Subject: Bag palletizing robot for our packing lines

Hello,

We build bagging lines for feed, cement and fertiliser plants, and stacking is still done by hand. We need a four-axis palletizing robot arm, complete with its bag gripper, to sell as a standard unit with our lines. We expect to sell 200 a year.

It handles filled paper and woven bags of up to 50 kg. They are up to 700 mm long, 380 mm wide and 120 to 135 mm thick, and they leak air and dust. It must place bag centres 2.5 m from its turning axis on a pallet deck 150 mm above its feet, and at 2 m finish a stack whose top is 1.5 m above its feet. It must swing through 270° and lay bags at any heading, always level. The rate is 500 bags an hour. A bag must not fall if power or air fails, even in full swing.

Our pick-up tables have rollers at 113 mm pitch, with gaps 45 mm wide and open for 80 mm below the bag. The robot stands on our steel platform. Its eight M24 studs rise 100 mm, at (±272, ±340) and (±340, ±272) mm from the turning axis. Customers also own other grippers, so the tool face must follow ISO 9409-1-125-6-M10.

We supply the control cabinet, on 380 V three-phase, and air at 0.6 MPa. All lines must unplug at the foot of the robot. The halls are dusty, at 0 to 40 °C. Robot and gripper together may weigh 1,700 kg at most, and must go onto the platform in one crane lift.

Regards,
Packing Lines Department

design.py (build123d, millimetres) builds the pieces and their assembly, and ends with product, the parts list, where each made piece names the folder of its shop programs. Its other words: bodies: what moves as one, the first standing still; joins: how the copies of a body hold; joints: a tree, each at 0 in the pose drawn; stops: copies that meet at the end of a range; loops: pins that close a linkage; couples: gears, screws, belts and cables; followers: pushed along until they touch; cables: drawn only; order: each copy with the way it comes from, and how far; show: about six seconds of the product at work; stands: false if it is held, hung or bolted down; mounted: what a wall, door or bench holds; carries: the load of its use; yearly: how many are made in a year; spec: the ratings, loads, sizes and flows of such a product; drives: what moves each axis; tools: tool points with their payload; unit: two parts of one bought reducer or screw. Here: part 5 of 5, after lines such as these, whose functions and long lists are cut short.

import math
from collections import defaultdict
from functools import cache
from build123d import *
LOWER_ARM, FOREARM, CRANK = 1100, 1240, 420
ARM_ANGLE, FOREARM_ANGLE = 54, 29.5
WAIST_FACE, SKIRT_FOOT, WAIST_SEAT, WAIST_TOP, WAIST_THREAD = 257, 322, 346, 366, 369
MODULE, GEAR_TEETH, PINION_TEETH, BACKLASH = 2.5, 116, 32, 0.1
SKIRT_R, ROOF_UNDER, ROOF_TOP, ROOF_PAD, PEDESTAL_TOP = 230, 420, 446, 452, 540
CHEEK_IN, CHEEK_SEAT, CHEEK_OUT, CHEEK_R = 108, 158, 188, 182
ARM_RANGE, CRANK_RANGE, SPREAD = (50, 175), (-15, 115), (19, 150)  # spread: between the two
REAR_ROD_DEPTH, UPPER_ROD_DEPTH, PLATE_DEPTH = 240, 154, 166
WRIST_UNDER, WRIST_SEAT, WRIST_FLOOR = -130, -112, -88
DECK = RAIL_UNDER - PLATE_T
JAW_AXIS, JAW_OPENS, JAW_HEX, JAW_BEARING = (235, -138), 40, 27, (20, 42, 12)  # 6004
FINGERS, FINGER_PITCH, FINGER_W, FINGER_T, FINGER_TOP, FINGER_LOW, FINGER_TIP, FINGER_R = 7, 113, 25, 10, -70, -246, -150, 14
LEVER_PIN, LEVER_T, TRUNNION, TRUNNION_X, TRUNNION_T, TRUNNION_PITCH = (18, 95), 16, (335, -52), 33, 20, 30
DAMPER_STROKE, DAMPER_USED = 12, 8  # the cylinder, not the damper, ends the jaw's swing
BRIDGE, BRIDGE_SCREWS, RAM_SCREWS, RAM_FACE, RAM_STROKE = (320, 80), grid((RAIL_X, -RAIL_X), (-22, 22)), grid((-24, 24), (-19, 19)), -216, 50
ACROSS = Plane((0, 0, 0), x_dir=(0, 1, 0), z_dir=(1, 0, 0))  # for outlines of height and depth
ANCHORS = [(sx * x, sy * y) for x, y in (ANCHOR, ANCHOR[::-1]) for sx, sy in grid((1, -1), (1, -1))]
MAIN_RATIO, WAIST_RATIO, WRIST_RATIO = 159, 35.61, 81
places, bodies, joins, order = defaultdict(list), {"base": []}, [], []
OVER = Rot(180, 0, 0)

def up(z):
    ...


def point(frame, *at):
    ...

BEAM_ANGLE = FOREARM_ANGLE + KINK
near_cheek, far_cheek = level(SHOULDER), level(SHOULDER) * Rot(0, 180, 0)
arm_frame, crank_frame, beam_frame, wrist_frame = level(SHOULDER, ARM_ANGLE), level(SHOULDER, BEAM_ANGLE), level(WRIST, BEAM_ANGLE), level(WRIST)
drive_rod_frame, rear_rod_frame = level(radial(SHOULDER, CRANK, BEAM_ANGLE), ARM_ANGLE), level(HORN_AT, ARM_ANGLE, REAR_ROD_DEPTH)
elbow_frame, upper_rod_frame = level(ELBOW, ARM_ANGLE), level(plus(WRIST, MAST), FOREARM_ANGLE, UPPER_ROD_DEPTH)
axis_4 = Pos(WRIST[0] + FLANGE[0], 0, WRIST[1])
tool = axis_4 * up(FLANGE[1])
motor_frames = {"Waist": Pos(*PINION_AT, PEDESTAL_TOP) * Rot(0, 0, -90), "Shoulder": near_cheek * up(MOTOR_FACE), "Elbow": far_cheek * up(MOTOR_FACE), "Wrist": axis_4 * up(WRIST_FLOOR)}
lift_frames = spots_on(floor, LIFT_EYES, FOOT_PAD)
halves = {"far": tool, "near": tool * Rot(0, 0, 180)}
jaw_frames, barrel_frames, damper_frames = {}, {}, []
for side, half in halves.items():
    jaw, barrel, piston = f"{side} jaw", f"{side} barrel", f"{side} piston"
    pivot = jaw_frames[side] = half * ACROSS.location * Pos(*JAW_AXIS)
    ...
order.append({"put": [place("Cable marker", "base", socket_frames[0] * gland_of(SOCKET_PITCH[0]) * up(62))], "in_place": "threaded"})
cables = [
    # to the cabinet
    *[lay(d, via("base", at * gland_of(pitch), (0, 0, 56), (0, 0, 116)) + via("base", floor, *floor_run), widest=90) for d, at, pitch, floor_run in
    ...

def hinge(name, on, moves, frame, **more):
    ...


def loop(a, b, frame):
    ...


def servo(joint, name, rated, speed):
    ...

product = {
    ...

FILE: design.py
    "joints": [
        hinge("waist", "base", "turret", up(SKIRT_FOOT), range=[-165, 165]),
        # 40 back to 85 forward of upright, and 20 above to 110 below level. The two are limited jointly: the controller keeps crank and
        # lower arm 19 to 150 apart, and the gripper clear of turret and floor; "after" names one setting that frees each whole range
        hinge("shoulder", "turret", "lower arm", near_cheek * up(CHEEK_SEAT), range=[limit - ARM_ANGLE for limit in ARM_RANGE], after={"elbow": -5}),
        hinge("elbow", "turret", "crank", near_cheek * up(-CHEEK_SEAT), range=[limit - BEAM_ANGLE for limit in CRANK_RANGE], after={"shoulder": 81}),
        hinge("flange", "wrist", "gripper", axis_4 * up(WRIST_UNDER), range=[-360, 360]),
        hinge("elbow pivot", "lower arm", "forearm", elbow_frame),
        hinge("crank pivot", "crank", "drive rod", drive_rod_frame),
        hinge("horn pivot", "turret", "rear rod", rear_rod_frame),
        hinge("plate pivot", "lower arm", "elbow plate", elbow_frame * up(PLATE_DEPTH)),
        hinge("wrist pivot", "forearm", "wrist", wrist_frame),
        hinge("mast pivot", "wrist", "upper rod", upper_rod_frame),
        hinge("centre gear", "turret", "centre gear", up(ROOF_UNDER)),
        *[hinge(f"{name.lower()} rotor", "wrist" if name == "Wrist" else "turret", f"{name.lower()} rotor", frame) for name, frame in motor_frames.items()],
        *[hinge(f"{side} jaw", "gripper", f"{side} jaw", frame, range=[0, JAW_OPENS]) for side, frame in jaw_frames.items()],
        *[hinge(f"{side} trunnion", "gripper", f"{side} barrel", frame * ACROSS.location) for side, frame in barrel_frames.items()],
        *[{**hinge(f"{side} stroke", f"{side} barrel", f"{side} piston", frame), "type": "slide"} for side, frame in barrel_frames.items()],
        {**hinge("press", "gripper", "press", tool * up(DECK) * OVER, range=[0, RAM_STROKE]), "type": "slide"},
        *[{**hinge(f"damper {k}", "gripper", f"damper {k}", at, range=[0, DAMPER_STROKE]), "type": "slide"} for k, at in enumerate(damper_frames, 1)],
        *[hinge(f"lifting eye {k}", "base", f"lifting eye {k}", at, slack=True) for k, at in enumerate(lift_frames, 1)],
    ],
    "loops": [
        loop("drive rod", "forearm", drive_rod_frame * Pos(LOWER_ARM, 0)),
        loop("rear rod", "elbow plate", rear_rod_frame * Pos(LOWER_ARM, 0)),
        loop("upper rod", "elbow plate", upper_rod_frame * Pos(FOREARM, 0)),
        *[loop(f"{side} piston", f"{side} jaw", frame * Pos(*LEVER_PIN)) for side, frame in jaw_frames.items()],
    ],
    "stops": [
        *[{"joint": "press", "at": at, "between": ["Press ram-1", "Press cylinder-1"]} for at in (0, RAM_STROKE)],
        *[{"joint": f"{side} jaw", "at": at, "between": [f"Jaw piston-{k}", f"Jaw cylinder-{k}"]} for k, side in enumerate(halves, 1) for at in (0, JAW_OPENS)],
        *[{"joint": f"damper {k}", "at": at, "between": [f"Damper button-{k}", f"Damper-{k}"]} for k in range(1, len(damper_frames) + 1) for at in (0, DAMPER_STROKE)],
    ],
    "followers": [{"joint": f"damper {k}", "between": [f"Damper button-{k}", f"Swing arm-{k}"], "toward": -1} for k in range(1, len(damper_frames) + 1)],
    "couples": [
        {"follows": "centre gear", "drive": "waist", "ratio": -WAIST_RATIO, "between": ["Waist input sleeve-1", "Waist reducer carrier-1"], "unit": True},
        {"follows": "waist rotor", "drive": "centre gear", "ratio": -GEAR_TEETH / PINION_TEETH, "between": ["Waist pinion-1", "Centre gear-1"]},
        {"follows": "elbow rotor", "drive": "elbow", "ratio": -MAIN_RATIO, "between": ["Main input gear-1", "Main reducer carrier-1"], "unit": True},
        {"follows": "shoulder rotor", "drive": "shoulder", "ratio": MAIN_RATIO, "between": ["Main input gear-2", "Main reducer carrier-2"], "unit": True},
        {"follows": "wrist rotor", "drive": "flange", "ratio": WRIST_RATIO, "between": ["Wrist input gear-1", "Wrist reducer carrier-1"], "unit": True},
    ],
    "drives": [
        servo("waist", "Waist", 3136, 120), servo("shoulder", "Shoulder", 4900, 100), servo("elbow", "Elbow", 3600, 100), servo("flange", "Wrist", 412, 220),
        # The cylinders at 0.5 and 0.7 MPa. A shut jaw is bolted by its cylinder's end lock, until air on the opening side draws the bolt: 129 N m,
        # and 95 more from the air at 0.6 MPa, against the 134 N m with which bag and jaw pull it open at full reach and full speed of the waist.
        *[{"joint": f"{side} jaw", "by": [f"Jaw cylinder-{k}", f"Jaw piston-{k}"], "rated": 70, "peak": 98, "speed": 180, "brake": True} for k, side in enumerate(halves, 1)],
        {"joint": "press", "by": ["Press cylinder-1", "Press ram-1"], "rated": 620, "peak": 870, "speed": 300},
    ],
    "tools": [{"on": "Top plate-1", "at": point(tool, 0, 0, -300), "payload_kg": 50}],
    "carries": [{"on": [f"Finger-{k + 1}" for k in range(2 * FINGERS)], "newtons": 500}],
    "cables": cables,
    "order": order,
    "show": [
        {"move": {"shoulder": 58, "elbow": 22, "near jaw": JAW_OPENS, "far jaw": JAW_OPENS}, "seconds": 1.2},
        {"move": {"near jaw": 0, "far jaw": 0, "press": 30}, "seconds": 0.5},
        {"move": {"shoulder": 40, "elbow": -20, "waist": 35, "flange": 30}, "seconds": 1},
        {"move": {"shoulder": 76, "elbow": 8, "waist": 90, "flange": 90}, "seconds": 1.2},
        {"move": {"near jaw": JAW_OPENS, "far jaw": JAW_OPENS, "press": RAM_STROKE}, "seconds": 0.5},
        {"move": {"shoulder": 40, "elbow": -20, "waist": 45, "flange": 40, "press": 0}, "seconds": 1},
        {"move": {"shoulder": 0, "elbow": 0, "waist": 0, "flange": 0, "near jaw": 0, "far jaw": 0}, "seconds": 1},
    ],
    "stands": False,
    "mounted": ["Base-1", *[f"Anchor stud-{k + 1}" for k in range(len(ANCHORS))]],  # the platform holds the studs, and their nuts hold the base
    "spec": {"grams": 1500000, "volts": 380, "mates": [["Tool flange-1", "PCD 125"]]},
}
